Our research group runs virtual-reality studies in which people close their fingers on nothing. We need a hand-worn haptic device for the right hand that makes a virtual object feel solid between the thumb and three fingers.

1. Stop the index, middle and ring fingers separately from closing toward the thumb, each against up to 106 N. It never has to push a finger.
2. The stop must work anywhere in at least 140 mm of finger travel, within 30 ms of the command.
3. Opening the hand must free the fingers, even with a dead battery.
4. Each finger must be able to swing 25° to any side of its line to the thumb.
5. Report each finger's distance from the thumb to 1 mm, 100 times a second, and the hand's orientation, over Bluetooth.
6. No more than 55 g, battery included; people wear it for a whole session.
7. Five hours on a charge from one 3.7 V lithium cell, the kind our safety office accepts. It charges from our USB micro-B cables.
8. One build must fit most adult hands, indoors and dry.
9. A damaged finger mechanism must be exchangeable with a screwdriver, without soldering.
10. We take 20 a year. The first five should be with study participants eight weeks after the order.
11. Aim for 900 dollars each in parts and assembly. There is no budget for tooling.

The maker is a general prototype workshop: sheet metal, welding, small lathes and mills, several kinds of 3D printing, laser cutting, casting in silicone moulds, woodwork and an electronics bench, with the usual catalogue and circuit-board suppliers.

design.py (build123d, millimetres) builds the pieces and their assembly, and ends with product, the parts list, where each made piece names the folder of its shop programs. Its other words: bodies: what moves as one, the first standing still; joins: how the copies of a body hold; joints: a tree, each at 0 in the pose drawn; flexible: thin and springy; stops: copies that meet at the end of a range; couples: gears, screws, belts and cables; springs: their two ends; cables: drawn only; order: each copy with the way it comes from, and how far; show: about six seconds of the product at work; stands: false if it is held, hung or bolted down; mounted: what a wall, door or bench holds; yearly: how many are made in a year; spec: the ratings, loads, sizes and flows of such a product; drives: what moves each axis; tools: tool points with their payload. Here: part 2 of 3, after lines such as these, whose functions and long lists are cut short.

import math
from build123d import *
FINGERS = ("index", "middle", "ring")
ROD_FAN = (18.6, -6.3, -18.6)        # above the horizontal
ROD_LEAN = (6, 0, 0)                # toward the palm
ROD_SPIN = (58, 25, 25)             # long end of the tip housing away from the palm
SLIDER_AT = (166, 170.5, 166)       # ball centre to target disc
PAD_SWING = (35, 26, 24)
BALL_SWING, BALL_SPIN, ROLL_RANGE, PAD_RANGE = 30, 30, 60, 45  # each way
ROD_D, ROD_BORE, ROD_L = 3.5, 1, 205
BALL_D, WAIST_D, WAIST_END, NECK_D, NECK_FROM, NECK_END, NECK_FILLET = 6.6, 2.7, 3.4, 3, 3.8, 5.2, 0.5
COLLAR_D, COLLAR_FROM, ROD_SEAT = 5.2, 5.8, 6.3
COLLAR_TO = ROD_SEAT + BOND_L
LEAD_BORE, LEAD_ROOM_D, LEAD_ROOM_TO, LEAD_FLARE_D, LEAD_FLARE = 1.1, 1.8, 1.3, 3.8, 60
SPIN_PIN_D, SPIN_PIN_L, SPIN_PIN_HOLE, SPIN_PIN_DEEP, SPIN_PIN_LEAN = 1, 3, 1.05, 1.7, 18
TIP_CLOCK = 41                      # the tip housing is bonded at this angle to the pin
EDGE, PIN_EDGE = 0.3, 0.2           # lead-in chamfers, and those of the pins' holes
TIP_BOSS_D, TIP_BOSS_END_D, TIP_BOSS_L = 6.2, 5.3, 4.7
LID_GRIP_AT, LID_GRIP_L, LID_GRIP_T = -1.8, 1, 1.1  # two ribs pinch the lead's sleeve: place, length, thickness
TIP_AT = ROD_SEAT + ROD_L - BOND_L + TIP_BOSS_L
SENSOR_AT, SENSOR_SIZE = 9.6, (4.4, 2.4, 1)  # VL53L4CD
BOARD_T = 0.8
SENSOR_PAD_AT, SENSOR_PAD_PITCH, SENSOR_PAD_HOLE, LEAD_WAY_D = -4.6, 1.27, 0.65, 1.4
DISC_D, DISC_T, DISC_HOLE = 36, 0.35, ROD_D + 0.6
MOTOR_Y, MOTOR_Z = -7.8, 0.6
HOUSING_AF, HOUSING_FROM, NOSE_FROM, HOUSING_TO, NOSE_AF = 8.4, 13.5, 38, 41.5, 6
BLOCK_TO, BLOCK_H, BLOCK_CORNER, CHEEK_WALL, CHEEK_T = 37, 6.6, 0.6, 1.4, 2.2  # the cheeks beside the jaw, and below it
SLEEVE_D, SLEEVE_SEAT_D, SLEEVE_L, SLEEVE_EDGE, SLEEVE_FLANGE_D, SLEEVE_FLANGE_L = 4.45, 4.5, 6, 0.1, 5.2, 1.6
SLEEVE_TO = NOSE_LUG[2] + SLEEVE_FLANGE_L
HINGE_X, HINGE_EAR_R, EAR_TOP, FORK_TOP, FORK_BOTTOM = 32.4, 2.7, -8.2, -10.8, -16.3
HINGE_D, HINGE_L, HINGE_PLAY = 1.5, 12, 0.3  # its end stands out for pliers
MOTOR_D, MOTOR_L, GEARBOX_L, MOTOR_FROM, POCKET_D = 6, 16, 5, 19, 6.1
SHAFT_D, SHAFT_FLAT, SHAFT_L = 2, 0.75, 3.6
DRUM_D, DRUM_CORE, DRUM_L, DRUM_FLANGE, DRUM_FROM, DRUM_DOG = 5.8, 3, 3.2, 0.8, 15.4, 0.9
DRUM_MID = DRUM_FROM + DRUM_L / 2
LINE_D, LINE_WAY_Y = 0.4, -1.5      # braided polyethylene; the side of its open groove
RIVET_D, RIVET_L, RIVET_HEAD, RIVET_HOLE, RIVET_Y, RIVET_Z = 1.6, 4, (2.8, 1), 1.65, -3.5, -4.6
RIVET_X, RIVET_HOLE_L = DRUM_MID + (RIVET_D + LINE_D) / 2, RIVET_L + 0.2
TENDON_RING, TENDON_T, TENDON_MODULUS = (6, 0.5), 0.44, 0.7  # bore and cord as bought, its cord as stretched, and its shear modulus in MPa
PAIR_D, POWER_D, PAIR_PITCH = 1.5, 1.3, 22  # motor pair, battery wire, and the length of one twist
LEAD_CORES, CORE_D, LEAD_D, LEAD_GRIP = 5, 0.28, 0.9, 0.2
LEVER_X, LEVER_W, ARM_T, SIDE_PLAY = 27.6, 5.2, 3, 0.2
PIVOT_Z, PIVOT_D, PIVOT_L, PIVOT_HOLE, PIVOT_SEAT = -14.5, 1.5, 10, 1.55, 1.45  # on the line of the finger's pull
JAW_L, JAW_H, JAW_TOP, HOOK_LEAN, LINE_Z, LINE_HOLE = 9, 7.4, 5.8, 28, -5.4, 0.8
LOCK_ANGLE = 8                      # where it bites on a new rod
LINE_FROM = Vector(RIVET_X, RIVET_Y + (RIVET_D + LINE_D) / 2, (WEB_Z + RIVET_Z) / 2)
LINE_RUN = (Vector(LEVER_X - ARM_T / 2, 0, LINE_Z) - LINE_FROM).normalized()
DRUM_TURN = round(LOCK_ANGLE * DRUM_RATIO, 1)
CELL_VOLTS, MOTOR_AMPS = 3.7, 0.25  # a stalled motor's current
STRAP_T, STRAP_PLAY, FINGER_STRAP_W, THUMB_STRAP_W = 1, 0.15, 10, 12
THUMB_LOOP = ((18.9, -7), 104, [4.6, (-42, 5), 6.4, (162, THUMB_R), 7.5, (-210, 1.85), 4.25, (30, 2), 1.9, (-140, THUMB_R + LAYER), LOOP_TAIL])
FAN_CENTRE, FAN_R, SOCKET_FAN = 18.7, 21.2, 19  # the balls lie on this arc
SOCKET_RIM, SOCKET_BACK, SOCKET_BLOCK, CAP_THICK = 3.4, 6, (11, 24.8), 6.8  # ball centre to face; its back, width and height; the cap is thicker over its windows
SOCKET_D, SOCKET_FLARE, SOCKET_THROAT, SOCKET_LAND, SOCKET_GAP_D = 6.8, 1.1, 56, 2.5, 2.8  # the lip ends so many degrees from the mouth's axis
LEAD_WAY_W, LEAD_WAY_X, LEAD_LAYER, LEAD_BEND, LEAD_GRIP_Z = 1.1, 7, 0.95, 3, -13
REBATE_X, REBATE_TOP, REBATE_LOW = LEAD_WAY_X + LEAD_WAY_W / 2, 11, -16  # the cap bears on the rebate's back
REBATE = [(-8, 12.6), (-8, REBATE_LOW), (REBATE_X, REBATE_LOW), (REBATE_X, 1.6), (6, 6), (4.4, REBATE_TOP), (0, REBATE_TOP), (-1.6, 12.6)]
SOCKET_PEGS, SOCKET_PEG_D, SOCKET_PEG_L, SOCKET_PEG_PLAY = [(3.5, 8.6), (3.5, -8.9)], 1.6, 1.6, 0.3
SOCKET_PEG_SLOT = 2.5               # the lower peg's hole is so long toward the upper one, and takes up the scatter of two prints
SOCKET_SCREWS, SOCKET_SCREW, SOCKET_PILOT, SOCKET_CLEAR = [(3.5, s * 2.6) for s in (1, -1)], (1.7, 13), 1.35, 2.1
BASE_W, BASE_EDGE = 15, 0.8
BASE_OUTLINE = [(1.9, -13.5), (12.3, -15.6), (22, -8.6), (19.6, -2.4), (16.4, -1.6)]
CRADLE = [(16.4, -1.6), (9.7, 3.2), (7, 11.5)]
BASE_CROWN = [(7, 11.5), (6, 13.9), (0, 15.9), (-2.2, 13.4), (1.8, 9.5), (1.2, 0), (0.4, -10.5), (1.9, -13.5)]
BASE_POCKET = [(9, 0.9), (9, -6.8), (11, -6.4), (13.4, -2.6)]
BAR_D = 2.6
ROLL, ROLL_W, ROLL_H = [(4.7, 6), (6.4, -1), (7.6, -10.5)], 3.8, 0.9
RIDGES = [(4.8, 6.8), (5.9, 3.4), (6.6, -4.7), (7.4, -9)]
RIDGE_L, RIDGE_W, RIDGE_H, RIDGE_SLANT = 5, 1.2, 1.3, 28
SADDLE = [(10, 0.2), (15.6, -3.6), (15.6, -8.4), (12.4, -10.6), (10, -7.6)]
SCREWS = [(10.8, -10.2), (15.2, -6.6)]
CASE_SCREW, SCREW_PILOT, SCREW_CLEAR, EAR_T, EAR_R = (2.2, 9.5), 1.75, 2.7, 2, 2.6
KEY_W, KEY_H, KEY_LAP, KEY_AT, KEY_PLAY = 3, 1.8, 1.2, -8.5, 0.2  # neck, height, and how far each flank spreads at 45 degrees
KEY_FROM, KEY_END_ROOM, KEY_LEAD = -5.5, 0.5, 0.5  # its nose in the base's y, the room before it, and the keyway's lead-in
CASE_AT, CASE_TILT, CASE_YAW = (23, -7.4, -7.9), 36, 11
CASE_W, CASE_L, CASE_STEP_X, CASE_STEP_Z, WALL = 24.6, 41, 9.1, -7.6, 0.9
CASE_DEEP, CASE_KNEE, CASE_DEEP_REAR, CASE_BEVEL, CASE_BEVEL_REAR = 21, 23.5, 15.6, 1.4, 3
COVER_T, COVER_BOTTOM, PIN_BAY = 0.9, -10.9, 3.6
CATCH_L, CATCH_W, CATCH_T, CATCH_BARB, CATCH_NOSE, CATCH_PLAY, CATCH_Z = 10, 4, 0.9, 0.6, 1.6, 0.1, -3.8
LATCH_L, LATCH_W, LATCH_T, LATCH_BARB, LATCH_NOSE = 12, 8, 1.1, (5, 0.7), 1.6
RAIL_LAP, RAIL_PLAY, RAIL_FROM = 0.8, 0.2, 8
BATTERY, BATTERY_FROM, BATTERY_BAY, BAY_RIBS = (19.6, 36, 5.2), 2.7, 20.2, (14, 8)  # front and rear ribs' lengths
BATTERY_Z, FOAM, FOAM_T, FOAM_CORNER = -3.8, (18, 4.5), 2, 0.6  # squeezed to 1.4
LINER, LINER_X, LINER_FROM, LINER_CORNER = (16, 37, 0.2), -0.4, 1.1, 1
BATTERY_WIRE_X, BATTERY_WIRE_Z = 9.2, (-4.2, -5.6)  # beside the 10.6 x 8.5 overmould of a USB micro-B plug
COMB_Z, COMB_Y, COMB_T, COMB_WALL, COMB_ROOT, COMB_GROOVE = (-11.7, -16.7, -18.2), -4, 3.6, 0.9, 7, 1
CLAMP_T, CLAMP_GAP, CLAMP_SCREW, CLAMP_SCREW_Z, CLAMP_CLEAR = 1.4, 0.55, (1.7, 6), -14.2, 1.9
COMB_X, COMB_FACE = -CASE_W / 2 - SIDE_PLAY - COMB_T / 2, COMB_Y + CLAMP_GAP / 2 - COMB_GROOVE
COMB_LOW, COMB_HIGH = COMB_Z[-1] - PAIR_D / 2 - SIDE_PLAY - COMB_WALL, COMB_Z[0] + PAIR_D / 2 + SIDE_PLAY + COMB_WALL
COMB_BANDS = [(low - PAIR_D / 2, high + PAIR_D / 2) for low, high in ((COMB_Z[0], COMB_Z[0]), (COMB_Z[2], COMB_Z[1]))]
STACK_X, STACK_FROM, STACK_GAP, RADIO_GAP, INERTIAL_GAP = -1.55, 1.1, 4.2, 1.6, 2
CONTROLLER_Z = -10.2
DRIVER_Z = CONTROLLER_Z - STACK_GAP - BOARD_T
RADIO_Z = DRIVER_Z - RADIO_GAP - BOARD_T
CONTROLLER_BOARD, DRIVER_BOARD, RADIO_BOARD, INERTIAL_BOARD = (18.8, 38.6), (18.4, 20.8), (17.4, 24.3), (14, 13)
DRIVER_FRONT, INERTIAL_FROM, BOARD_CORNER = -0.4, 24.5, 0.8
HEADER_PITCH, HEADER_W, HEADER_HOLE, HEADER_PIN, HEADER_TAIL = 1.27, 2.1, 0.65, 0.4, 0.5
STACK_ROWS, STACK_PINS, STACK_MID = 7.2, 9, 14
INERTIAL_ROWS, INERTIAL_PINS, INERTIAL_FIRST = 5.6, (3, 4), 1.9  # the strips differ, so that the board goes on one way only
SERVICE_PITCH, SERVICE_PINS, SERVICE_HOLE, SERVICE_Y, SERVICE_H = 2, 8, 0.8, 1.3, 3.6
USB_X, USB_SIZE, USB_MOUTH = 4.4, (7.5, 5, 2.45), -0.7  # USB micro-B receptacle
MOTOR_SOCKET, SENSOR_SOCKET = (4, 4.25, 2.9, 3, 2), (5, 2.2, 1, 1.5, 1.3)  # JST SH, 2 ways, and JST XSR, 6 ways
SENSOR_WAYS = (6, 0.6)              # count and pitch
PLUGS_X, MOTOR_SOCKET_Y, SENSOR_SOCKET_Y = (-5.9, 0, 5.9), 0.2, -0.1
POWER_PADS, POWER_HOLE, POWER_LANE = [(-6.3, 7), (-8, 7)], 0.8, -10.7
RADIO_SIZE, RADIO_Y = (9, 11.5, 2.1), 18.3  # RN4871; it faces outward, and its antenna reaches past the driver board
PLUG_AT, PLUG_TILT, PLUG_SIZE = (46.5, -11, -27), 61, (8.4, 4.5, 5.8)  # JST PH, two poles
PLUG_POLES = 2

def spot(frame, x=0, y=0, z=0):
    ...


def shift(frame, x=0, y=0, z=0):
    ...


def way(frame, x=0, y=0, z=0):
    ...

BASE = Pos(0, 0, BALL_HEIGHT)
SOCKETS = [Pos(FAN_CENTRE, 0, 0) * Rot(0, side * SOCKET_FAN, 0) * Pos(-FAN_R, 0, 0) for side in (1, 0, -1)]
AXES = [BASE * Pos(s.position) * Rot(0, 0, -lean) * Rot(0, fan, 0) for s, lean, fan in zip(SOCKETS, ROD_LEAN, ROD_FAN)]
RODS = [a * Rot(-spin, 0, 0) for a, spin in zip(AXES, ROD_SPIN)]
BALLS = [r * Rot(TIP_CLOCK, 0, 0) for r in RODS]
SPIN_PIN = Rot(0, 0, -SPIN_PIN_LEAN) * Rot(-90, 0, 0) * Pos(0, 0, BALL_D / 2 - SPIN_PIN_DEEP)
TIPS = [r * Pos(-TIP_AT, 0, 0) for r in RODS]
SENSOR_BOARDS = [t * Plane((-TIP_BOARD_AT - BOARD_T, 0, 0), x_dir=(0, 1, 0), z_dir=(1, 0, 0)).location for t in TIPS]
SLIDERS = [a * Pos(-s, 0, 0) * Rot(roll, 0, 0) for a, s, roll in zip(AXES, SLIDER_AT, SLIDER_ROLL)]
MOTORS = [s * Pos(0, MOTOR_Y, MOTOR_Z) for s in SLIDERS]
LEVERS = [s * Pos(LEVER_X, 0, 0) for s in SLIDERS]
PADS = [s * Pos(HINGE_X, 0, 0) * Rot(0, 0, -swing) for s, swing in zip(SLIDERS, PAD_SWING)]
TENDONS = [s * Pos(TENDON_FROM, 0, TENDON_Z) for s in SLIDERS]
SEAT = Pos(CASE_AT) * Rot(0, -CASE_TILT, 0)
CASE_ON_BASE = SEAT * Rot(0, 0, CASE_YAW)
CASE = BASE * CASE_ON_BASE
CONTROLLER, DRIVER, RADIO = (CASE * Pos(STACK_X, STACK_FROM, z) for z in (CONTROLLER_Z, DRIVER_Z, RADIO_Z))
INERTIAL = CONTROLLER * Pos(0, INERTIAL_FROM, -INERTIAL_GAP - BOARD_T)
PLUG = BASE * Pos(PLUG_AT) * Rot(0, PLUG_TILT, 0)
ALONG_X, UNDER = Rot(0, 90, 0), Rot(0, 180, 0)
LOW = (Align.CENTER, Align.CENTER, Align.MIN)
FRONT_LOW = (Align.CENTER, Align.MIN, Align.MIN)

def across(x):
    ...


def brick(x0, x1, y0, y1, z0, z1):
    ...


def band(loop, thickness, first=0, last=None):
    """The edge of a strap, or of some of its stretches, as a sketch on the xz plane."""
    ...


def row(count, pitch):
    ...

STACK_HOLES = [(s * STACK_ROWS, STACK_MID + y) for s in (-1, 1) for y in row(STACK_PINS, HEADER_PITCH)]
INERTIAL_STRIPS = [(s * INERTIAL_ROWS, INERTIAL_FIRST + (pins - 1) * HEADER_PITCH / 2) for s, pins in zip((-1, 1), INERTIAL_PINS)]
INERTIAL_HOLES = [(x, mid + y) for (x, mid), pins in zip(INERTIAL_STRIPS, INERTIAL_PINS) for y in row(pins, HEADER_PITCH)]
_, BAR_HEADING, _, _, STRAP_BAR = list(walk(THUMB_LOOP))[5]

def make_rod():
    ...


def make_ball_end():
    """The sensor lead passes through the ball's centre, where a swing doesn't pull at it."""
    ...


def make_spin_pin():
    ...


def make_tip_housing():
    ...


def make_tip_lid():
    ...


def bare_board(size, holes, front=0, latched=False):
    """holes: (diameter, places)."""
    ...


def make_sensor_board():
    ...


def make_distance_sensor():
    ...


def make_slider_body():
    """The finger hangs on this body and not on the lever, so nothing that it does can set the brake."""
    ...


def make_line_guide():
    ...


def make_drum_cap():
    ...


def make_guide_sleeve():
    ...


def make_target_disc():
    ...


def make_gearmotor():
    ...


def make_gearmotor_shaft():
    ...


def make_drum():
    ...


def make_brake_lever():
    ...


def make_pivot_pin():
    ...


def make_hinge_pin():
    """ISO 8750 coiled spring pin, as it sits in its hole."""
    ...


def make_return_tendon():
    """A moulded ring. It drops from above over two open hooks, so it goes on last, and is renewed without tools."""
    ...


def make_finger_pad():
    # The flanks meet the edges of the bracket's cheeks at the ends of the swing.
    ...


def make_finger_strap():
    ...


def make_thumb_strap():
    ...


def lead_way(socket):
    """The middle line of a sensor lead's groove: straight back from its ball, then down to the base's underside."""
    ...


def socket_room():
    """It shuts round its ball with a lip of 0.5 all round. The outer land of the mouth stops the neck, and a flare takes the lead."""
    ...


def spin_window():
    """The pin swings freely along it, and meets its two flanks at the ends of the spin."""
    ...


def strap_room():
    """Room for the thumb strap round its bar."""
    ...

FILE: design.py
def socket_body():
    """Base and socket cap before they are parted."""
    (wide, high), room = SOCKET_BLOCK, socket_room()
    with BuildPart() as body:
        with BuildSketch(Plane.XZ):
            with BuildLine():
                Polyline(BASE_OUTLINE)
                ThreePointArc(*CRADLE)
                Polyline(BASE_CROWN)
            make_face()
        extrude(amount=BASE_W / 2, both=True)
        chamfer(body.edges().group_by(Axis.Y)[0] + body.edges().group_by(Axis.Y)[-1], BASE_EDGE / 2)
        with BuildSketch(Plane.XZ.offset(wide / 2)):
            with Locations((FAN_CENTRE, 0)):
                Circle(FAN_R + SOCKET_RIM)
            with Locations((SOCKET_BACK, 0)):
                Rectangle(2 * BALL_D, high, align=(Align.MAX, Align.CENTER), mode=Mode.INTERSECT)
        extrude(amount=-wide / 2 - CAP_THICK)
        extrude(strap_room(), amount=THUMB_STRAP_W / 2 + SIDE_PLAY, both=True, mode=Mode.SUBTRACT)
        add([socket * room for socket in SOCKETS], mode=Mode.SUBTRACT)
        for outer in (SOCKETS[0], SOCKETS[2]):  # where the wall between two sockets would be too thin to print, it is left out
            step = outer.position - SOCKETS[1].position
            add(Solid.make_cylinder(SOCKET_GAP_D / 2, step.length, Plane(SOCKETS[1].position, z_dir=step)), mode=Mode.SUBTRACT)
        # the three leads lie one over the other in a groove, and are pinched where they leave it
        deep = LEAD_LAYER + LEAD_WAY_W / 2
        for socket in SOCKETS:
            with BuildSketch(Plane.XZ):
                SlotArc(lead_way(socket), LEAD_WAY_W)
            extrude(amount=deep, both=True, mode=Mode.SUBTRACT)
        add([brick(LEAD_WAY_X - 1, LEAD_WAY_X + 1, y, y + LEAD_GRIP, LEAD_GRIP_Z - 0.6, LEAD_GRIP_Z + 0.6) for y in (-deep, deep - LEAD_GRIP)])
    return body.part


def make_socket_cap():
    """The rear half of the three sockets"""
    with BuildPart() as cap:
        add(socket_body())
        with BuildSketch(Plane.XZ):
            Polygon([(x, z - SIDE_PLAY) for x, z in REBATE], align=None)
        extrude(amount=-CAP_THICK, mode=Mode.INTERSECT)
        chamfer(cap.edges().group_by(Axis.Y)[0].filter_by(Axis.X).sort_by_distance((0, 0, REBATE_TOP))[0], EDGE)  # leads it in under the base's crown
        window = spin_window()
        add([socket * window for socket in SOCKETS], mode=Mode.SUBTRACT)
        with BuildSketch(Plane.XZ):
            with Locations(SOCKET_PEGS):
                Circle(SOCKET_PEG_D / 2)
        extrude(amount=SOCKET_PEG_L)
        chamfer(cap.edges().group_by(Axis.Y)[0], EDGE)
        with BuildSketch(Plane.XZ):
            with Locations(SOCKET_SCREWS):
                Circle(SOCKET_CLEAR / 2)
        extrude(amount=-BASE_W, mode=Mode.SUBTRACT)
    return cap.part


def key_section(y, grow=0):
    """The dovetail between case and base, at the base's y."""
    neck, half = KEY_W / 2 + grow * math.sqrt(2), KEY_W / 2 + KEY_LAP + grow
    side = [(neck, -WALL / 2), (neck, 0), (half, half - neck), (half, KEY_H + grow)]
    with BuildSketch(Plane(SEAT * Pos(KEY_AT, y - CASE_AT[1], 0) * Plane.XZ.location)) as sketch:
        Polygon(side + [(-x, z) for x, z in reversed(side)], align=None)
    return sketch.sketch


def make_thumb_base():
    front = -BASE_W / 2
    with BuildPart() as base:
        add(socket_body())
        # the socket cap's rebate, and holes for its pegs and screws
        with BuildSketch(Plane.XZ):
            Polygon(REBATE, align=None)
        extrude(amount=-BASE_W, mode=Mode.SUBTRACT)
        with BuildSketch(Plane.XZ):
            with Locations(SOCKET_PEGS[0]):
                Circle((SOCKET_PEG_D + SOCKET_PEG_PLAY) / 2)
            with Locations(SOCKET_PEGS[1]):
                SlotOverall(SOCKET_PEG_SLOT, SOCKET_PEG_D + SOCKET_PEG_PLAY, rotation=90)
        extrude(amount=SOCKET_PEG_L + EDGE, mode=Mode.SUBTRACT)
        with BuildSketch(Plane.XZ):
            with Locations(SOCKET_SCREWS):
                Circle(SOCKET_PILOT / 2)
        extrude(amount=SOCKET_SCREW[1] - CAP_THICK + 0.5, mode=Mode.SUBTRACT)
        # the strap: one end bonded in a slot, the other round a bar and back on itself
        slot = THUMB_STRAP_W / 2 + SIDE_PLAY
        extrude(band(THUMB_LOOP, STRAP_T + 2 * STRAP_PLAY, 0, 2), amount=slot, both=True, mode=Mode.SUBTRACT)
        with BuildSketch(Plane.XZ):
            with Locations(STRAP_BAR):
                Circle(BAR_D / 2)
        extrude(amount=slot, both=True)
        # front face: saddle, and a roll with four ridges across it
        with BuildSketch(Plane.XZ.offset(-front)):
            Polygon(SADDLE[::-1], align=None)
        extrude(amount=1.4, taper=40)
        with BuildSketch(Plane.XZ.offset(-front)):
            with BuildLine(mode=Mode.PRIVATE) as middle:
                ThreePointArc(*ROLL)
            SlotArc(middle.wire(), ROLL_W)
        extrude(amount=ROLL_H)
        fillet(base.edges().filter_by_position(Axis.Y, front - ROLL_H - 0.01, front - ROLL_H + 0.01).filter_by(GeomType.CIRCLE), ROLL_H - 0.1)
        with BuildSketch(Plane.XZ.offset(-front)):
            with Locations(RIDGES):
                SlotOverall(RIDGE_L, RIDGE_W, rotation=RIDGE_SLANT)
        extrude(amount=RIDGE_H)
        with BuildSketch(Plane.XZ.offset(front)):  # a pocket from behind saves weight
            Polygon(BASE_POCKET, align=None)
        extrude(amount=BASE_W - 3, mode=Mode.SUBTRACT)
        # keyway and screw holes for the case
        extrude(key_section(KEY_FROM - KEY_END_ROOM, KEY_PLAY), amount=-BASE_W, mode=Mode.SUBTRACT)
        loft([key_section(BASE_W / 2 - KEY_LEAD, KEY_PLAY), key_section(BASE_W / 2, KEY_PLAY + KEY_LEAD)], ruled=True, mode=Mode.SUBTRACT)
        add(SEAT * brick(-CASE_W, CASE_W, -BASE_W, 2 * BASE_W, -4, 0), mode=Mode.SUBTRACT)
        with BuildSketch(Plane.XZ.offset(front)):
            with Locations(SCREWS):
                Circle(SCREW_PILOT / 2)
        extrude(amount=CASE_SCREW[1], mode=Mode.SUBTRACT)
    return base.part


# ---- Case
def case_section(y, inset=0):
    """The case's outline at y; it thins from its knee toward the rear."""
    part = max(y - CASE_KNEE, 0) / (CASE_L - CASE_KNEE)
    deep = CASE_DEEP + (CASE_DEEP_REAR - CASE_DEEP) * part - inset
    bevel = CASE_BEVEL + (CASE_BEVEL_REAR - CASE_BEVEL) * part - 0.6 * inset
    half, step, ledge = CASE_W / 2 - inset, CASE_STEP_X - inset, CASE_STEP_Z + inset
    with BuildSketch(Plane.XZ.offset(-y)) as sketch:
        Polygon((half, -inset), (-half, -inset), (-half, bevel - deep), (bevel - half, -deep), (step - bevel, -deep),
                (step, bevel - deep), (step, ledge), (half, ledge), align=None)
    return sketch.sketch

def make_case():
    left, right, rear, on_case = WALL - CASE_W / 2, CASE_STEP_X - WALL, CASE_L - WALL, CASE_ON_BASE.inverse()
    lap, top = CONTROLLER_BOARD[0] / 2 - RAIL_LAP, CONTROLLER_Z + BOARD_T
    with BuildPart() as case:
        loft([case_section(y) for y in (COVER_T, CASE_KNEE, CASE_L)], ruled=True)
        chamfer(case.faces().sort_by(Axis.Y)[-1].edges(), 0.5)
        loft([case_section(y, WALL) for y in (0, CASE_KNEE, rear)], ruled=True, mode=Mode.SUBTRACT)
        add(brick(-CASE_W, CASE_W, 0, PIN_BAY, -CASE_DEEP - 1, RADIO_Z - 0.3) & brick(left + 0.6, CASE_W, 0, PIN_BAY, -CASE_DEEP - 1, 0), mode=Mode.SUBTRACT)
        # the battery's ledge and the controller's grooves
        add(brick(left, -right, PIN_BAY, rear, CASE_STEP_Z, CASE_STEP_Z + WALL))
        for x0, x1 in ((left, STACK_X - lap), (STACK_X + lap, right)):
            add([brick(x0, x1, RAIL_FROM, rear, z, z + WALL) for z in (CONTROLLER_Z - RAIL_PLAY - WALL, top + RAIL_PLAY)])
        # a latch drops into the controller and holds it when the USB plug is pulled; with the cell out, a blade lifts it
        nose, under = rear - LATCH_L, top + RAIL_PLAY
        with BuildSketch(across(STACK_X)):
            Polygon((nose, under + 0.3), (nose + 0.3, under), (rear, under), (rear, under + LATCH_T), (nose, under + LATCH_T), align=None)
        extrude(amount=LATCH_W / 2, both=True)
        with BuildSketch(across(STACK_X)):
            Polygon((nose + 0.3, under), (nose + LATCH_NOSE - 0.3, top - LATCH_BARB[1]), (nose + LATCH_NOSE, top - LATCH_BARB[1]), (nose + LATCH_NOSE, under), align=None)
        extrude(amount=LATCH_BARB[0] / 2, both=True)
        # Ribs centre the cell. The cover's catches lie outside the front ones, in recesses, and are lifted by a fingernail
        wall, bay, floor = CASE_W / 2 - WALL, BATTERY_BAY / 2, CASE_W / 2 - CATCH_T - CATCH_PLAY
        barb, half = COVER_T + CATCH_L - CATCH_NOSE - CATCH_PLAY, CATCH_W / 2 + SIDE_PLAY
        with BuildSketch(Plane.XY.offset(CASE_STEP_Z + WALL)):
            Polygon((wall, COVER_T), (wall, BAY_RIBS[0]), (bay, BAY_RIBS[0]), (bay, COVER_T + 1), (bay + EDGE, COVER_T), align=None)
            Polygon((wall, rear), (bay, rear), (bay, rear - BAY_RIBS[1] + 3), (wall, rear - BAY_RIBS[1]), align=None)
            mirror(about=Plane.YZ)
        extrude(amount=-CASE_STEP_Z - 2 * WALL)
        with BuildSketch(Plane.XY.offset(CATCH_Z)):
            Polygon((CASE_W / 2, COVER_T), (CASE_W / 2, BAY_RIBS[0] - 1), (floor, BAY_RIBS[0] - 1), (floor, barb + CATCH_NOSE + EDGE),
                    (bay, barb + CATCH_NOSE + EDGE), (bay, barb), (floor, barb), (floor, COVER_T), align=None)
            mirror(about=Plane.YZ)
        extrude(amount=half, both=True, mode=Mode.SUBTRACT)
        # the comb for the three motor pairs; it stands clear of the cover
        out, inner = COMB_X - COMB_T / 2, COMB_X + COMB_T / 2
        with BuildSketch(Plane.XY.offset(COMB_LOW)):
            Polygon((out, COMB_FACE), (inner, COMB_FACE), (inner, COVER_T), (-CASE_W / 2, COVER_T), (-CASE_W / 2, COMB_ROOT), (out, 0), align=None)
        extrude(amount=COMB_HIGH - COMB_LOW)
        add([brick(out, inner, COMB_FACE, COMB_FACE + COMB_GROOVE, low - SIDE_PLAY, high + SIDE_PLAY) for low, high in COMB_BANDS], mode=Mode.SUBTRACT)
        with BuildSketch(Plane.XZ.offset(-COMB_FACE)):
            with Locations((COMB_X, CLAMP_SCREW_Z)):
                Circle(SOCKET_PILOT / 2)
        extrude(amount=CLAMP_T - CLAMP_SCREW[1] - 0.6, mode=Mode.SUBTRACT)
        # key and ear on the base
        extrude(on_case * key_section(KEY_FROM), amount=KEY_FROM - (BASE_W + EAR_T) / 2)
        with BuildSketch(Plane(on_case * Plane.XZ.offset(-BASE_W / 2).location)):
            feet = [(SEAT * Pos(x, 0, -WALL / 2)).position for x in (-CASE_W / 2 - 1.4, -3)]
            with Locations(SCREWS):
                Circle(EAR_R)
            Polygon((feet[0].X, feet[0].Z), (feet[1].X, feet[1].Z), (SCREWS[1][0] + 1.5, SCREWS[1][1] + 2), (SCREWS[1][0] - 1.6, SCREWS[1][1] + 2),
                    (SCREWS[0][0] - 1.6, SCREWS[0][1] + 2), (SCREWS[0][0] - 2.5, SCREWS[0][1] - 0.6), align=None)
            with Locations(SCREWS):
                Circle(SCREW_CLEAR / 2, mode=Mode.SUBTRACT)
        extrude(amount=-EAR_T)
    return case.part


def make_pair_clamp():
    """It shuts the comb's grooves; its two ribs squeeze the wires and keep it from turning"""
    with BuildPart() as clamp:
        with BuildSketch(Plane.XZ.offset(-COMB_FACE)):
            with Locations((COMB_X, (COMB_LOW + COMB_HIGH) / 2)):
                RectangleRounded(COMB_T, COMB_HIGH - COMB_LOW, 0.5)
            with Locations((COMB_X, CLAMP_SCREW_Z)):
                Circle(CLAMP_CLEAR / 2, mode=Mode.SUBTRACT)
        extrude(amount=CLAMP_T)
        add([brick(COMB_X - COMB_T / 2 + EDGE, COMB_X + COMB_T / 2 - EDGE, COMB_FACE, COMB_Y - CLAMP_GAP / 2, low, high) for low, high in COMB_BANDS])
        chamfer(clamp.edges().group_by(Axis.Y)[-1].filter_by(Axis.Z), EDGE)
    return clamp.part


def usb_section(y, grow=0):
    """The shell of a USB micro-B receptacle."""
    half, high = USB_SIZE[0] / 2 + grow, USB_SIZE[2] + grow
    with BuildSketch(Plane.XZ.offset(-y)) as sketch:
        Polygon((-half, -grow), (half, -grow), (half, high - 0.9), (half - 0.9, high), (0.9 - half, high), (-half, high - 0.9), align=None)
        fillet(sketch.vertices(), 0.35)
    return sketch.sketch


def make_case_cover():
    """It ends above the plugs, so it comes off while they stay in."""
    out, inner, tip = CASE_W / 2, CASE_W / 2 - CATCH_T, COVER_T + CATCH_L
    with BuildPart() as cover:
        extrude(case_section(COVER_T), amount=COVER_T, dir=(0, -1, 0))
        add(brick(-CASE_W, CASE_W, -1, 2, -CASE_DEEP - 1, COVER_BOTTOM), mode=Mode.SUBTRACT)
        with Locations((STACK_X + USB_X, 0, CONTROLLER_Z + BOARD_T)):
            add(extrude(usb_section(0, EDGE), amount=COVER_T, dir=(0, 1, 0), mode=Mode.PRIVATE), mode=Mode.SUBTRACT)
        with BuildSketch(Plane.XZ):  # the battery's wires slip in from the edge, so that its plug stays outside
            with Locations((BATTERY_WIRE_X, (BATTERY_WIRE_Z[0] + CASE_STEP_Z - 0.6) / 2)):
                SlotCenterToCenter(BATTERY_WIRE_Z[0] - CASE_STEP_Z + 0.6, POWER_D + SIDE_PLAY, rotation=90)
        extrude(amount=-COVER_T, mode=Mode.SUBTRACT)
        # two catches and the battery's stop
        with BuildSketch(Plane.XY.offset(CATCH_Z)):
            Polygon((inner, COVER_T), (out, COVER_T), (out, tip), (inner + 0.2, tip), (inner - CATCH_BARB, tip - CATCH_NOSE + 0.4),
                    (inner - CATCH_BARB, tip - CATCH_NOSE), (inner, tip - CATCH_NOSE), align=None)
            mirror(about=Plane.YZ)
        extrude(amount=CATCH_W / 2, both=True)
        add(brick(-8, 3, COVER_T, BATTERY_FROM, -WALL - 1.6, -WALL - 0.2))
    return cover.part


def make_battery():
    with BuildPart() as battery:
        Box(*BATTERY, align=(Align.CENTER, Align.MIN, Align.CENTER))
        fillet(battery.edges().filter_by(Axis.Y), 0.8)
    return battery.part


def make_battery_pad():
    with BuildPart() as pad:
        with BuildSketch():
            RectangleRounded(*FOAM, FOAM_CORNER)
        extrude(amount=FOAM_T)
    return pad.part


def make_battery_liner():
    """Keeps the pouch off the controller's parts."""
    with BuildPart() as liner:
        with BuildSketch():
            RectangleRounded(*LINER[:2], LINER_CORNER)
        extrude(amount=LINER[2])
    return liner.part


def make_controller_board():
    return bare_board(CONTROLLER_BOARD, [(HEADER_HOLE, STACK_HOLES + [(x, y + INERTIAL_FROM) for x, y in INERTIAL_HOLES])], latched=True)


def make_driver_board():
    return bare_board(DRIVER_BOARD, [(HEADER_HOLE, STACK_HOLES), (POWER_HOLE, POWER_PADS)], DRIVER_FRONT)


def make_radio_board():
    return bare_board(RADIO_BOARD, [(HEADER_HOLE, STACK_HOLES), (SERVICE_HOLE, [(x, SERVICE_Y) for x in row(SERVICE_PINS, SERVICE_PITCH)])])


def make_inertial_board():
    return bare_board(INERTIAL_BOARD, [(HEADER_HOLE, INERTIAL_HOLES)])


def header(pins, gap, below):
    """Stacking pins at 1.27 pitch: two insulators set the gap above z = 0, and the pins run from the controller to so far below it."""
    with BuildPart() as strip:
        with Locations((0, 0, 0), (0, 0, gap - 1)):
            Box(HEADER_W, pins * HEADER_PITCH, 1, align=LOW)
        with Locations([(0, y, -below - HEADER_TAIL) for y in row(pins, HEADER_PITCH)]):
            Box(HEADER_PIN, HEADER_PIN, below + gap + BOARD_T + 2 * HEADER_TAIL, align=LOW)
    return strip.part


def make_stack_header():
    return header(STACK_PINS, STACK_GAP, RADIO_GAP + 2 * BOARD_T)


def make_inertial_header():
    return header(INERTIAL_PINS[0], INERTIAL_GAP, BOARD_T)


def make_inertial_supply_header():
    return header(INERTIAL_PINS[1], INERTIAL_GAP, BOARD_T)


def make_stack_spacer():
    """Sets the radio board's height while it is soldered."""
    with BuildPart() as spacer:
        Box(HEADER_W, STACK_PINS * HEADER_PITCH, RADIO_GAP, align=LOW)
        with Locations([(0, y, 0) for y in row(STACK_PINS, HEADER_PITCH)]):
            Cylinder(HEADER_HOLE / 2, RADIO_GAP, align=LOW, mode=Mode.SUBTRACT)
    return spacer.part


def make_service_header():
    with BuildPart() as strip:
        Box(SERVICE_PINS * SERVICE_PITCH, SERVICE_PITCH, 1, align=LOW)
        with Locations([(x, 0, -BOARD_T - 0.4) for x in row(SERVICE_PINS, SERVICE_PITCH)]):
            Box(0.5, 0.5, SERVICE_H + BOARD_T + 0.4, align=LOW)
    return strip.part


def make_usb_socket():
    with BuildPart() as usb:
        extrude(usb_section(0), amount=USB_SIZE[1], dir=(0, 1, 0))
        extrude(usb_section(0, -0.3), amount=3.5, dir=(0, 1, 0), mode=Mode.SUBTRACT)
        add(brick(-2.5, 2.5, 0.8, 3.5, 0.6, 1.2))
    return usb.part


def plug_nose(size):
    """What of a plug goes into its socket, with the rib that keys it."""
    wide, _, high, inside, _ = size
    return [brick(0.5 - wide / 2, wide / 2 - 0.5, 0, inside, 0.2 * high, 0.7 * high), brick(-0.4, 0.4, 0, inside, 0.7 * high, 0.85 * high)]


def wire_socket(size):
    with BuildPart() as socket:
        Box(*size[:3], align=FRONT_LOW)
        add(plug_nose(size), mode=Mode.SUBTRACT)
    return socket.part


def wire_plug(size):
    wide, _, high, _, out = size
    with BuildPart() as plug:
        add([brick(-wide / 2, wide / 2, -out, 0, 0.1, high - 0.1), *plug_nose(size)])
    return plug.part


def make_radio_module():
    with BuildPart() as module:
        Box(*RADIO_SIZE[:2], 0.6, align=LOW)
        add([brick(-4, 4, -5.2, 2.4, 0.6, RADIO_SIZE[2]), brick(-1.6, 1.6, 3.6, 5.2, 0.6, 1.7)])  # shield and antenna
    return module.part


def make_battery_socket():
    length, thick, wide = PLUG_SIZE
    with BuildPart() as socket:
        Box(length, thick, wide)
        chamfer(socket.edges().filter_by(Axis.X), 0.4)
        add([brick(-length / 2, 0.5, -1.6, 1.6, -2.4, 2.4), brick(-length / 2, 0.5, -thick, 0, -0.6, 0.6)], mode=Mode.SUBTRACT)
    return socket.part


def make_battery_plug():
    length, thick, wide = PLUG_SIZE
    with BuildPart() as plug:
        add([brick(-length / 2, 0.5, -1.6, 1.6, -2.4, 2.4), brick(-length / 2, 0.5, -thick / 2, 0, -0.5, 0.5),
             brick(-length / 2 - 2, -length / 2, -2, 2, -2.8, 2.8)])
    return plug.part


def tapping_screw(d, length):
    """Pan head, cross recess."""
    head, high = 0.95 * d, 0.82 * d
    with BuildPart() as screw:
        with BuildSketch(Plane.XZ):
            Polygon((0, -length), (0.09 * d, -length), (d / 2, 0.8 * d - length), (d / 2, 0), (head, 0), (head, 0.58 * high), (0.64 * d, high), (0, high), align=None)
        revolve(axis=Axis.Z)
        with Locations((0, 0, high)):
            for turn in (0, 90):
                Box(0.9 * d, 0.22 * d, 0.9 * d, rotation=(0, 0, turn), mode=Mode.SUBTRACT)
    return screw.part


def make_case_screw():
    return tapping_screw(*CASE_SCREW)


def make_socket_screw():
    return tapping_screw(*SOCKET_SCREW)


def make_clamp_screw():
    return tapping_screw(*CLAMP_SCREW)


MOTOR_PLUGS = [DRIVER * Pos(x, MOTOR_SOCKET_Y, BOARD_T) for x in PLUGS_X]
SENSOR_PLUGS = [DRIVER * Pos(x, SENSOR_SOCKET_Y, 0) * UNDER for x in PLUGS_X]

if __name__ == "__main__":
    rod, ball_end, spin_pin, tip_housing, tip_lid = make_rod(), make_ball_end(), make_spin_pin(), make_tip_housing(), make_tip_lid()
    sensor_board, distance_sensor, line_guide = make_sensor_board(), make_distance_sensor(), make_line_guide()
    slider_body, drum_cap, guide_sleeve, target_disc = make_slider_body(), make_drum_cap(), make_guide_sleeve(), make_target_disc()
    gearmotor, gearmotor_shaft, drum = make_gearmotor(), make_gearmotor_shaft(), make_drum()
    brake_lever, pivot_pin, hinge_pin, return_tendon = make_brake_lever(), make_pivot_pin(), make_hinge_pin(), make_return_tendon()
    finger_pad, finger_strap, case_screw, socket_screw = make_finger_pad(), make_finger_strap(), make_case_screw(), make_socket_screw()
    stack_header, stack_spacer = make_stack_header(), make_stack_spacer()
    motor_socket, motor_plug, sensor_socket, sensor_plug = wire_socket(MOTOR_SOCKET), wire_plug(MOTOR_SOCKET), wire_socket(SENSOR_SOCKET), wire_plug(SENSOR_SOCKET)
    assembly = Compound(children=[
        BASE * make_thumb_base(),  # Thumb base-1
        BASE * make_socket_cap(),  # Socket cap-1
        *[BASE * Pos(x, CAP_THICK, z) * Rot(-90, 0, 0) * socket_screw for x, z in SOCKET_SCREWS],  # Socket screw
        BASE * make_thumb_strap(),  # Thumb strap-1
        CASE * make_case(),  # Case-1
        CASE * make_case_cover(),  # Case cover-1
        CASE * make_pair_clamp(),  # Pair clamp-1
        CASE * Pos(COMB_X, COMB_FACE - CLAMP_T, CLAMP_SCREW_Z) * Rot(90, 0, 0) * make_clamp_screw(),  # Clamp screw-1
        *[BASE * Pos(x, BASE_W / 2 + EAR_T, z) * Rot(-90, 0, 0) * case_screw for x, z in SCREWS],  # Case screw
        CASE * Pos(0, BATTERY_FROM, BATTERY_Z) * make_battery(),  # Battery-1
        CASE * Pos(0, CASE_L - WALL, BATTERY_Z) * Rot(90, 0, 0) * make_battery_pad(),  # Battery pad-1
        CASE * Pos(LINER_X, LINER_FROM + LINER[1] / 2, BATTERY_Z - BATTERY[2] / 2 - LINER[2]) * make_battery_liner(),  # Battery liner-1
        PLUG * make_battery_socket(),  # Battery socket-1
        PLUG * make_battery_plug(),  # Battery plug-1
        CONTROLLER * make_controller_board(),  # Controller board-1
        DRIVER * make_driver_board(),  # Driver board-1
        RADIO * make_radio_board(),  # Radio board-1
        INERTIAL * make_inertial_board(),  # Inertial board-1
        CONTROLLER * Pos(USB_X, USB_MOUTH, BOARD_T) * make_usb_socket(),  # USB socket-1
        *[DRIVER * Pos(s * STACK_ROWS, STACK_MID, BOARD_T) * stack_header for s in (-1, 1)],  # Stack header
        *[RADIO * Pos(s * STACK_ROWS, STACK_MID, BOARD_T) * stack_spacer for s in (-1, 1)],  # Stack spacer
        INERTIAL * Pos(*INERTIAL_STRIPS[0], BOARD_T) * make_inertial_header(),  # Inertial header-1
        INERTIAL * Pos(*INERTIAL_STRIPS[1], BOARD_T) * make_inertial_supply_header(),  # Inertial supply header-1
        RADIO * Pos(0, SERVICE_Y, 0) * UNDER * make_service_header(),  # Service header-1
        RADIO * Pos(0, RADIO_Y, 0) * UNDER * make_radio_module(),  # Radio module-1
        *[p * motor_socket for p in MOTOR_PLUGS],  # Motor socket
        *[p * motor_plug for p in MOTOR_PLUGS],  # Motor plug
        *[p * sensor_socket for p in SENSOR_PLUGS],  # Sensor socket
        *[p * sensor_plug for p in SENSOR_PLUGS],  # Sensor plug
        *[r * Pos(-ROD_SEAT, 0, 0) * rod for r in RODS],  # Rod
        *[b * ball_end for b in BALLS],  # Ball end
        *[b * SPIN_PIN * spin_pin for b in BALLS],  # Spin pin
        *[t * tip_housing for t in TIPS],  # Tip housing
        *[t * tip_lid for t in TIPS],  # Tip lid
        *[b * sensor_board for b in SENSOR_BOARDS],  # Sensor board
        *[b * Pos(0, -SENSOR_AT, BOARD_T) * distance_sensor for b in SENSOR_BOARDS],  # Distance sensor
        *[s * slider_body for s in SLIDERS],  # Slider body
        *[s * Pos(SLEEVE_TO - SLEEVE_L, 0, 0) * guide_sleeve for s in SLIDERS],  # Guide sleeve
        *[s * Pos(RIVET_X, RIVET_Y, RIVET_Z) * UNDER * line_guide for s in SLIDERS],  # Line guide
        *[s * Pos(-DISC_T, 0, 0) * ALONG_X * target_disc for s in SLIDERS],  # Target disc
        *[m * Pos(MOTOR_FROM, 0, 0) * gearmotor for m in MOTORS],  # Gearmotor
        *[m * Pos(MOTOR_FROM, 0, 0) * gearmotor_shaft for m in MOTORS],  # Gearmotor shaft
        *[m * Pos(DRUM_FROM, 0, 0) * drum for m in MOTORS],  # Drum
        *[m * Pos(HOUSING_FROM, 0, 0) * drum_cap for m in MOTORS],  # Drum cap
        *[l * brake_lever for l in LEVERS],  # Brake lever
        *[l * Pos(0, PIVOT_L / 2, PIVOT_Z) * Rot(90, 0, 0) * pivot_pin for l in LEVERS],  # Pivot pin
        *[s * Pos(HINGE_X, 0, EAR_TOP - HINGE_L) * hinge_pin for s in SLIDERS],  # Hinge pin
        *[t * return_tendon for t in TENDONS],  # Return tendon
        *[p * finger_pad for p in PADS],  # Finger pad
        *[p * finger_strap for p in PADS],  # Finger strap
    ])

# ---- Joints, leads and order of assembly, finger by finger
SLIDE_OUT = TIP_AT - TIP_BOSS_L - DISC_T    # the disc meets the tip housing
SLIDE_IN = COLLAR_TO + BLOCK_TO             # the slider meets the ball end
# A finger has its whole swing once its neighbours are out of the way.
ROOM_TO_SWING = ({"middle ball.tilt": -27, "ring ball.tilt": -27}, {"index ball.lean": -27, "ring ball.lean": 27}, {"index ball.tilt": -21, "middle ball.tilt": -27})


def of(k, *pieces):
    return [f"{piece}-{k + 1}" for piece in pieces]


def finger_bodies(k, name):
    return {f"{name} rod": of(k, "Rod", "Ball end", "Spin pin", "Tip housing", "Tip lid", "Sensor board", "Distance sensor"),
            f"{name} slider": of(k, "Slider body", "Guide sleeve", "Line guide", "Target disc", "Gearmotor", "Drum cap", "Return tendon", "Pivot pin", "Hinge pin"),
            f"{name} drum": of(k, "Gearmotor shaft", "Drum"),
            f"{name} lever": of(k, "Brake lever"),
            f"{name} pad": of(k, "Finger pad", "Finger strap")}


def finger_joins(k):
    # The drum's flat carries the torque, and a drop of retaining compound keeps it on. The cap's glue is one that peels, so that the line can be renewed.
    return [[*of(k, a, b), how] for a, b, how in (
        ("Ball end", "Rod", "glue"), ("Spin pin", "Ball end", "glue"), ("Tip housing", "Rod", "glue"), ("Tip lid", "Tip housing", "snap"), ("Distance sensor", "Sensor board", "solder"),
        ("Guide sleeve", "Slider body", "glue"), ("Line guide", "Slider body", "glue"), ("Target disc", "Slider body", "glue"), ("Gearmotor", "Slider body", "glue"),
        ("Drum cap", "Slider body", "glue"), ("Drum", "Gearmotor shaft", "glue"), ("Pivot pin", "Slider body", "press"), ("Hinge pin", "Slider body", "press"),
        ("Motor plug", "Motor socket", "press"), ("Sensor plug", "Sensor socket", "press"))]


def spin_ends(k):
    """How far the rod spins each way from its pose until its pin meets the window's flanks."""
    up = Vector(way(AXES[k].inverse() * BASE * SOCKETS[k], z=1))
    reach = lambda s: (s * math.sin(math.radians(BALL_SPIN)) - up.X * math.tan(math.radians(SPIN_PIN_LEAN))) / math.hypot(up.Y, up.Z)
    return [round(math.degrees(math.asin(reach(s)) - math.atan2(up.Y, up.Z)) + ROD_SPIN[k] - TIP_CLOCK, 1) for s in (-1, 1)]


def finger_joints(k, name):
    socket_fan = (1 - k) * SOCKET_FAN
    about = lambda span, drawn=0: [round(-span - drawn, 1), round(span - drawn, 1)]
    return [
        # The balls are captive in their sockets. Pin and window end a rod's spin, so its lead can't be wound up; the finger ends the slider's roll.
        {"name": f"{name} ball", "type": "ball", "on": "base", "moves": f"{name} rod", "at": spot(AXES[k]), "axis": way(AXES[k], 1), "holds_by": "hand", "slack": True,
         "range": {"tilt": about(BALL_SWING, -ROD_LEAN[k]), "lean": about(BALL_SWING, socket_fan - ROD_FAN[k]), "turn": spin_ends(k)}, "after": ROOM_TO_SWING[k]},
        # The strapped finger holds the slider, and the brake holds it toward the thumb; off the hand it runs to a stop.
        {"name": f"{name} slider", "type": "turn-slide", "on": f"{name} rod", "moves": f"{name} slider", "at": spot(SLIDERS[k], SLEEVE_TO), "axis": way(AXES[k], 1),
         "range": {"slide": [round(SLIDER_AT[k] - SLIDE_OUT, 1), round(SLIDER_AT[k] - SLIDE_IN, 1)], "turn": about(ROLL_RANGE)}, "holds_by": "hand",
         "after": {**{f"{other} ball.tilt": lean - BALL_SWING + 2 for other, lean in zip(FINGERS, ROD_LEAN)}, "ring ball.lean": 0 if name == "ring" else 6,
                   f"{name} ball.tilt": ROD_LEAN[k] + 16, f"{name} fingertip": 1 - PAD_RANGE - PAD_SWING[k]}},
        {"name": f"{name} brake", "type": "hinge", "on": f"{name} slider", "moves": f"{name} lever", "at": spot(LEVERS[k], z=PIVOT_Z), "axis": way(LEVERS[k], y=-1),
         "range": [0, LOCK_ANGLE]},
        {"name": f"{name} drum", "type": "hinge", "on": f"{name} slider", "moves": f"{name} drum", "at": spot(MOTORS[k], MOTOR_FROM), "axis": way(MOTORS[k], -1),
         "range": [0, DRUM_TURN]},
        {"name": f"{name} fingertip", "type": "hinge", "on": f"{name} slider", "moves": f"{name} pad", "at": spot(PADS[k], z=FORK_TOP), "axis": way(PADS[k], z=-1),
         "range": about(PAD_RANGE, PAD_SWING[k]), "holds_by": "hand"}]


def point(body, frame, at, heading):
    return [body, spot(frame, *at), way(frame, *heading)]


def pull_line(k, name):
    """Under the drum, round the rivet and through the lever's arm."""
    slider, core, wrap = f"{name} slider", (DRUM_CORE + LINE_D) / 2, (RIVET_D + LINE_D) / 2
    down = (Vector(0, RIVET_Y - MOTOR_Y, LINE_FROM.Z - MOTOR_Z + core)).normalized()
    leave = Vector(RIVET_X, RIVET_Y, LINE_FROM.Z - LINE_D) + Vector(-LINE_RUN.Y, LINE_RUN.X, 0).normalized() * wrap
    return {"d": LINE_D, "finish": "black cord", "through": [
        point(f"{name} drum", MOTORS[k], (DRUM_MID, core * down.Z, -core * down.Y), down),
        point(slider, SLIDERS[k], (DRUM_MID, RIVET_Y, LINE_FROM.Z + LINE_D / 2), down),
        point(slider, SLIDERS[k], leave, LINE_RUN),
        point(f"{name} lever", LEVERS[k], (-ARM_T / 2, 0, LINE_Z), (1, 0.1, -0.05)),
        point(f"{name} lever", LEVERS[k], (ARM_T / 2, 0, LINE_Z), (1, 0, 0))]}


# Where each motor pair begins to hang from its slider, and where it bows out past the thumb's tip and comes back: place and heading.
# The loops are 218 long; at the far ends of slide, swing and roll, nose and comb are 205 apart.
PAIR_DROOP = (((67, -29, -0.5), (0.75, -0.65, -0.05)), ((65, -32, -6), (0.65, -0.75, -0.15)), ((57, -32.5, -9.5), (0.5, -0.85, -0.2)))
PAIR_BOW = ((((-59, -71.5, -2.5), (0.85, -0.1, -0.55)), ((-18.5, -49.5, -23), (0.8, 0.55, -0.25))),
            (((-67, -80.5, -35), (1, -0.15, -0.15)), ((-21, -55.5, -38), (0.8, 0.6, 0.05))),
            (((-67.5, -84, -55), (0.95, -0.25, 0.15)), ((-21, -58, -44), (0.8, 0.6, 0.2))))
# The sensor leads come round the case's corner, down its front beside the USB plug, and in under the driver board.
LEAD_LOOPS = [[((-18.4 + 0.55 * k, 6, 0.8 * k - 0.8), (0, -1, -0.15)), ((-13.4 + 0.7 * k, -2.6, 0.9 * k - 4.6), (0.6, -0.6, -0.5)),
               ((1.5 * k - 8.6, -8.8, -12), (0.25 + 0.25 * k, -0.1 * k, -1)), ((STACK_X + x - 0.6 * k, -5.2, z), (0.4 * k, 1, 0))]
              for k, (x, z) in enumerate(zip(PLUGS_X, (-15.8, -16.7, -16)))]


def strands(route, count, d, finish, twists=(), flat=(0, (0, 0, 1))):
    """Wires that lie side by side round a route of (body, place, heading). twists: degrees by which they turn from each point to the next;
    flat: a point of the route, and the way in which the first wire lies beside it."""
    side, sides, radius = Vector(0, 0, 1), [], d / 2 / math.sin(math.pi / count)
    for n, (_, _, heading) in enumerate(route):
        ahead = Vector(heading)
        side = (side - ahead * side.dot(ahead)).normalized()
        sides.append(side.rotate(Axis((0, 0, 0), ahead), sum(twists[:n])))
    start = sides[flat[0]].get_signed_angle(Vector(flat[1]), Vector(route[flat[0]][2])) if twists else 0
    beside = lambda at, heading, side, turn: [round(v, 3) for v in Vector(at) + side.rotate(Axis((0, 0, 0), heading), turn) * radius]
    return [{"d": d, "finish": finish, "through": [[body, beside(at, heading, side, start + 360 * w / count), heading] for (body, at, heading), side in zip(route, sides)]}
            for w in range(count)]


def twisted(route):
    """A stretch of route on one body, with a point at every quarter of a twist."""
    path = Edge.make_spline([Vector(at) for _, at, _ in route], [Vector(heading) for *_, heading in route])
    count = round(4 * path.length / PAIR_PITCH)
    return [[route[0][0], tuple(path @ (n / count)), [round(v, 5) for v in path % (n / count)]] for n in range(count + 1)]


def motor_pair(k, name):
    """A twisted pair from the motor's terminals, in a free loop to the case's clamp and its plug; the span that flexes is drawn without twists"""
    slider, out = f"{name} slider", COMB_X - COMB_T / 2
    loop = [*twisted([point(slider, MOTORS[k], (HOUSING_TO, 0, 0), (1, 0, 0)), point(slider, SLIDERS[k], *PAIR_DROOP[k])]),
            *twisted([*[point("base", BASE, *p) for p in PAIR_BOW[k]], point("base", CASE, (out, COMB_Y, COMB_Z[k]), (1, 0, 0))])]
    route = [point(slider, MOTORS[k], (MOTOR_FROM + MOTOR_L + 1, 0, 0), (1, 0, 0)), *loop,
             point("base", CASE, (out + COMB_T, COMB_Y, COMB_Z[k]), (1, 0, 0)),
             point("base", MOTOR_PLUGS[k], (0, -MOTOR_SOCKET[4], MOTOR_SOCKET[2] / 2), (0, 1, 0))]
    return strands(route, 2, PAIR_D / 2, "black rubber", (0, *[90] * (len(loop) - 1), 0, 90), flat=(len(loop), way(CASE, z=1)))

def sensor_lead(k, name):
    """From the tip's board through rod and ball, down the base's groove, and to the finger's own plug: the two sleeves, and the five cores."""
    rod, layer = f"{name} rod", (1 - k) * LEAD_LAYER
    bend = lead_way(SOCKETS[k]).edges().filter_by(GeomType.CIRCLE)[0]
    in_tip = [point(rod, SENSOR_BOARDS[k], (0, LID_GRIP_AT + s * LID_GRIP_L / 2, -1.3), (0, 1, 0)) for s in (-1, 1)]
    in_base = [
        *[point(rod, RODS[k], (-x, 0, 0), (1, 0, 0)) for x in (NECK_END, LEAD_ROOM_TO)],
        point("base", BASE * SOCKETS[k], (SOCKET_D / 2 + SOCKET_FLARE, 0, 0), (1, 0, 0)),
        *[point("base", BASE, ((bend @ t).X, t * layer, (bend @ t).Y), ((bend % t).X, (1 - t) * layer / 2, (bend % t).Y)) for t in (0.5, 1)],
        point("base", BASE, (LEAD_WAY_X, layer, LEAD_GRIP_Z - 1.5), (0, 0, -1)),
        *[point("base", CASE, *p) for p in LEAD_LOOPS[k]]]
    cores = strands([*in_tip, point(rod, SENSOR_BOARDS[k], (0, 0, 0), (0, 0, 1)), *in_base], LEAD_CORES, CORE_D, "black rubber")
    for core, pad, pin in zip(cores, row(LEAD_CORES, SENSOR_PAD_PITCH), row(*SENSOR_WAYS)):
        core["through"] = [point(rod, SENSOR_BOARDS[k], (pad, SENSOR_PAD_AT, 0), (0, 0.5, -1)), *core["through"],
                           point("base", SENSOR_PLUGS[k], (pin, -SENSOR_SOCKET[4], SENSOR_SOCKET[2] / 2), (0, 1, 0))]
    return [*[{"d": LEAD_D, "finish": "black rubber", "through": sleeve} for sleeve in (in_tip, in_base)], *cores]


def battery_wires(k, finish):
    side = (1 - 2 * k) * PLUG_POLES / 2
    x, z, (pad_x, pad_y) = BATTERY_WIRE_X, BATTERY_WIRE_Z[k], POWER_PADS[k]
    low = ((38, -18, -38), (35, -15, -41.5))[k]
    top = DRIVER_Z + BOARD_T + POWER_D / 2 + 0.1
    lane = top + (1 - k) * (POWER_D + 0.1)
    return [{"d": POWER_D, "finish": finish, "through": [
                point("base", CASE, (x, BATTERY_FROM, z), (0, -1, 0)),
                point("base", CASE, (x, 0, z), (0, -1, 0)),
                point("base", CASE, (x + 1.6 - 1.4 * k, -5.8 + 0.8 * k, z - 6.4), (0, 0, -1)),
                point("base", PLUG, (-PLUG_SIZE[0] / 2 - 2, 0, side), (1, 0, 0))]},
            {"d": POWER_D, "finish": finish, "through": [
                point("base", PLUG, (PLUG_SIZE[0] / 2, 0, side), (1, 0, 0)),
                point("base", BASE, low, (-1, -0.3, 0.1)),
                point("base", CASE, (POWER_LANE, -2.6 + 1.4 * k, -20), (0, -0.1, 1)),
                point("base", CASE, (POWER_LANE, 1.2, lane), (0, 1, 0.1)),
                point("base", CASE, (POWER_LANE, STACK_FROM + pad_y - 3.4, lane), (0, 1, 0)),
                point("base", CASE, (STACK_X + pad_x, STACK_FROM + pad_y, top + 0.7 * (1 - k)), (1 - k / 2, 0.3 + 0.7 * k, k - 1))]}]


def put(copies, frame=None, heading=None, travel=10, **more):
    step = {"put": [copies] if isinstance(copies, str) else copies, **more}
    return {**step, "from": way(frame, *heading), "travel": travel} if frame else step


def finger_order(k, name):
    slider, tip = SLIDERS[k], TIPS[k]
    return [
        {"group": f"{name} motor", "steps": [
            put(of(k, "Gearmotor", "Gearmotor shaft")), put(of(k, "Drum"), slider, (-1, 0, 0), 6)]},
        {"group": f"{name} slider", "steps": [
            put(of(k, "Slider body")), put(of(k, "Guide sleeve"), path=[shift(slider, SLEEVE_L, 0, 0), shift(slider, 0, 0, 10)]),
            put(of(k, "Line guide"), slider, (0, 0, -1), 8), put(f"@{name} motor", slider, (-1, 0, 0), 40),
            put(of(k, "Brake lever"), slider, (0, 0, 1), 24), put(of(k, "Pivot pin"), slider, (0, 1, 0), 12),
            put(of(k, "Finger pad"), PADS[k], (1, 0, 0)), put(of(k, "Hinge pin"), slider, (0, 0, -1), 14),
            put(of(k, "Return tendon"), slider, (0, 0, 1), 5),
            put(of(k, "Drum cap"), slider, (-1, 0, 0), 3), put(of(k, "Target disc"), slider, (-1, 0, 0), 5), put(of(k, "Finger strap"), in_place="threaded")]},
        {"group": f"{name} sensor", "steps": [put(of(k, "Sensor board")), put(of(k, "Distance sensor"), tip, (1, 0, 0), 5)]},
        {"group": f"{name} chain", "steps": [
            put(of(k, "Rod")), put(of(k, "Ball end"), tip, (1, 0, 0)), put(of(k, "Spin pin"), BALLS[k] * SPIN_PIN, (0, 0, 1), 4),
            put(f"@{name} slider", slider, (-1, 0, 0), 90),
            put(of(k, "Tip housing"), tip, (-1, 0, 0)), put(f"@{name} sensor", tip, (-1, 0, 0), 8), put(of(k, "Tip lid"), tip, (-1, 0, 0), 6)]}]


def each(function):
    return [item for k, name in enumerate(FINGERS) for item in function(k, name)]


def hand(closing=(0, 0, 0), fans=(0, 0, 0), tilt=0, spin=0, roll=0, swing=0):
    """Joint values for fingers that are closed by so many millimetres."""
    return {joint: value for k, name in enumerate(FINGERS) for joint, value in (
        (f"{name} slider.slide", closing[k]), (f"{name} slider.turn", roll), (f"{name} ball.lean", fans[k]),
        (f"{name} ball.tilt", tilt), (f"{name} ball.turn", spin), (f"{name} fingertip", swing))}


def brakes(angle):
    return {f"{name} drum": angle for name in FINGERS}


BLACK = "black plastic"
printed = lambda folder, material: {"folder": folder, "material": material, "finish": BLACK}
board = lambda folder: {"folder": folder, "material": "FR4", "finish": BLACK}
GEARMOTOR = f"planetary gear motor {MOTOR_D} x {MOTOR_L}, 26:1, coreless, {CELL_VOLTS} V {MOTOR_AMPS} A stalled, D shaft {SHAFT_D}"
product = {
    "name": "Wearable haptic grasp device",
    "yearly": 20,
    "pieces": {
        "Thumb base": printed("thumb_base", "PA12"),
        "Socket cap": printed("socket_cap", "PA12"),
        "Case": printed("case", "PA12"),
        "Case cover": printed("case_cover", "PA12"),
        "Pair clamp": printed("pair_clamp", "PA12"),
        "Finger pad": printed("finger_pad", "PA12"),
        "Slider body": printed("slider_body", "PA12"),
        "Drum cap": printed("drum_cap", "resin"),
        "Tip housing": printed("tip_housing", "resin"),
        "Tip lid": printed("tip_lid", "resin"),
        "Thumb strap": {"folder": "thumb_strap", "material": "fabric", "finish": "black fabric"},
        "Finger strap": {"folder": "finger_strap", "material": "fabric", "finish": "black fabric"},
        "Target disc": {"folder": "target_disc", "material": "PET", "finish": "#4a4640 plastic", "flexible": True},
        "Battery pad": {"folder": "battery_pad", "material": "foam", "finish": "dark grey foam"},
        "Battery liner": {"folder": "battery_liner", "material": "PET", "finish": BLACK},
        "Ball end": {"folder": "ball_end", "material": "aluminium 7075-T6", "finish": "black anodised"},
        "Brake lever": {"folder": "brake_lever", "material": "aluminium 7075-T6", "finish": "black anodised"},
        "Guide sleeve": {"folder": "guide_sleeve", "material": "brass C360", "finish": "brass"},
        "Drum": {"folder": "drum", "material": "aluminium 7075-T6", "finish": "aluminium"},
        "Sensor board": board("sensor_board"),
        "Controller board": board("controller_board"),
        "Driver board": board("driver_board"),
        "Radio board": board("radio_board"),
        "Inertial board": board("inertial_board"),
        "Rod": {"bought": f"pultruded carbon fibre and epoxy tube {ROD_D} x {ROD_BORE} x {ROD_L}", "material": "carbon fibre", "finish": "#2b2a28 plastic", "grams": 2.8},
        "Gearmotor": {"bought": GEARMOTOR, "finish": "steel", "grams": 1.2},
        "Gearmotor shaft": {"bought": GEARMOTOR, "finish": "steel", "grams": 0.1},
        "Pivot pin": {"bought": f"hardened steel dowel pin ISO 8734 {PIVOT_D} x {PIVOT_L}", "finish": "blackened steel", "grams": 0.14},
        "Spin pin": {"bought": f"ISO2338 {SPIN_PIN_D}x{SPIN_PIN_L}", "material": "stainless steel 304", "finish": "steel"},
        "Hinge pin": {"bought": f"coiled spring pin ISO 8750 {HINGE_D} x {HINGE_L}, hardened steel", "finish": "steel", "grams": 0.13},
        "Line guide": {"bought": f"round-head rivet DIN 660 {RIVET_D} x {RIVET_L}, stainless, not set", "material": "stainless steel 304", "finish": "blackened steel", "grams": 0.09},
        "Return tendon": {"bought": "moulded silicone ring {} x {}, 50 Shore A".format(*TENDON_RING), "material": "silicone", "finish": "black rubber", "grams": 0.005},
        "Case screw": {"bought": "TAPPING {}x{}".format(*CASE_SCREW), "finish": "blackened steel"},
        "Socket screw": {"bought": "TAPPING {}x{}".format(*SOCKET_SCREW), "finish": "blackened steel"},
        "Clamp screw": {"bought": "TAPPING {}x{}".format(*CLAMP_SCREW), "finish": "blackened steel"},
        "Battery": {"bought": "lithium-polymer pouch cell 3.7 V 350 mAh, with a thermistor on its protection circuit", "finish": "aluminium", "grams": 8.2},
        "Battery plug": {"bought": "JST PH plug, 2 poles, 2 A, keyed", "finish": "white plastic", "grams": 0.1},
        "Battery socket": {"bought": "in-line socket for a JST PH plug, 2 poles, 2 A, keyed", "finish": "white plastic", "grams": 0.15},
        "USB socket": {"bought": "USB micro-B receptacle Molex 47346", "finish": "steel", "grams": 0.2},
        "Stack header": {"bought": f"board-to-board connector, stacking pin header 1 x {STACK_PINS}, 1.27 pitch, 1 A", "material": "brass C260", "finish": BLACK, "grams": 0.18},
        "Stack spacer": {"bought": f"spacer strip 1 x {STACK_PINS}, 1.27 pitch, {RADIO_GAP} high", "material": "PA6", "finish": BLACK, "grams": 0.04},
        "Inertial header": {"bought": f"board-to-board connector, pin header 1 x {INERTIAL_PINS[0]}, 1.27 pitch, 1 A", "material": "brass C260", "finish": BLACK, "grams": 0.05},
        "Inertial supply header": {"bought": f"board-to-board connector, pin header 1 x {INERTIAL_PINS[1]}, 1.27 pitch, 1 A", "material": "brass C260", "finish": BLACK, "grams": 0.07},
        "Service header": {"bought": "pin header 1 x 8, 2.0 pitch, tinned", "finish": "steel", "grams": 0.12},
        "Radio module": {"bought": "Bluetooth module RN4871, 3.3 V", "finish": "steel", "grams": 0.4},
        # Each finger has its own two plugs, and no splice. A pair's crimped contacts pass the slider's nose before they click into their housing;
        # a PTFE-coated wire keeps the bore of ball and rod free of glue while they are bonded, and then draws the sensor lead's five cores in.
        "Motor socket": {"bought": "JST SH socket SM02B-SRSS-TB, 1 A", "finish": BLACK, "grams": 0.06},
        "Motor plug": {"bought": "JST SH plug SHR-02V-S, keyed, 1 A", "finish": BLACK, "grams": 0.03},
        "Sensor socket": {"bought": "JST XSR socket SM06B-XSRS-ETB, 0.2 A", "finish": BLACK, "grams": 0.02},
        "Sensor plug": {"bought": "JST XSR plug 06XSR-36S, keyed, 0.2 A", "finish": BLACK, "grams": 0.01},
        "Distance sensor": {"bought": "time-of-flight sensor VL53L4CD, 1 to 1300 mm, 100 Hz, 3.3 V 22 mA", "finish": BLACK, "grams": 0.02},
    },
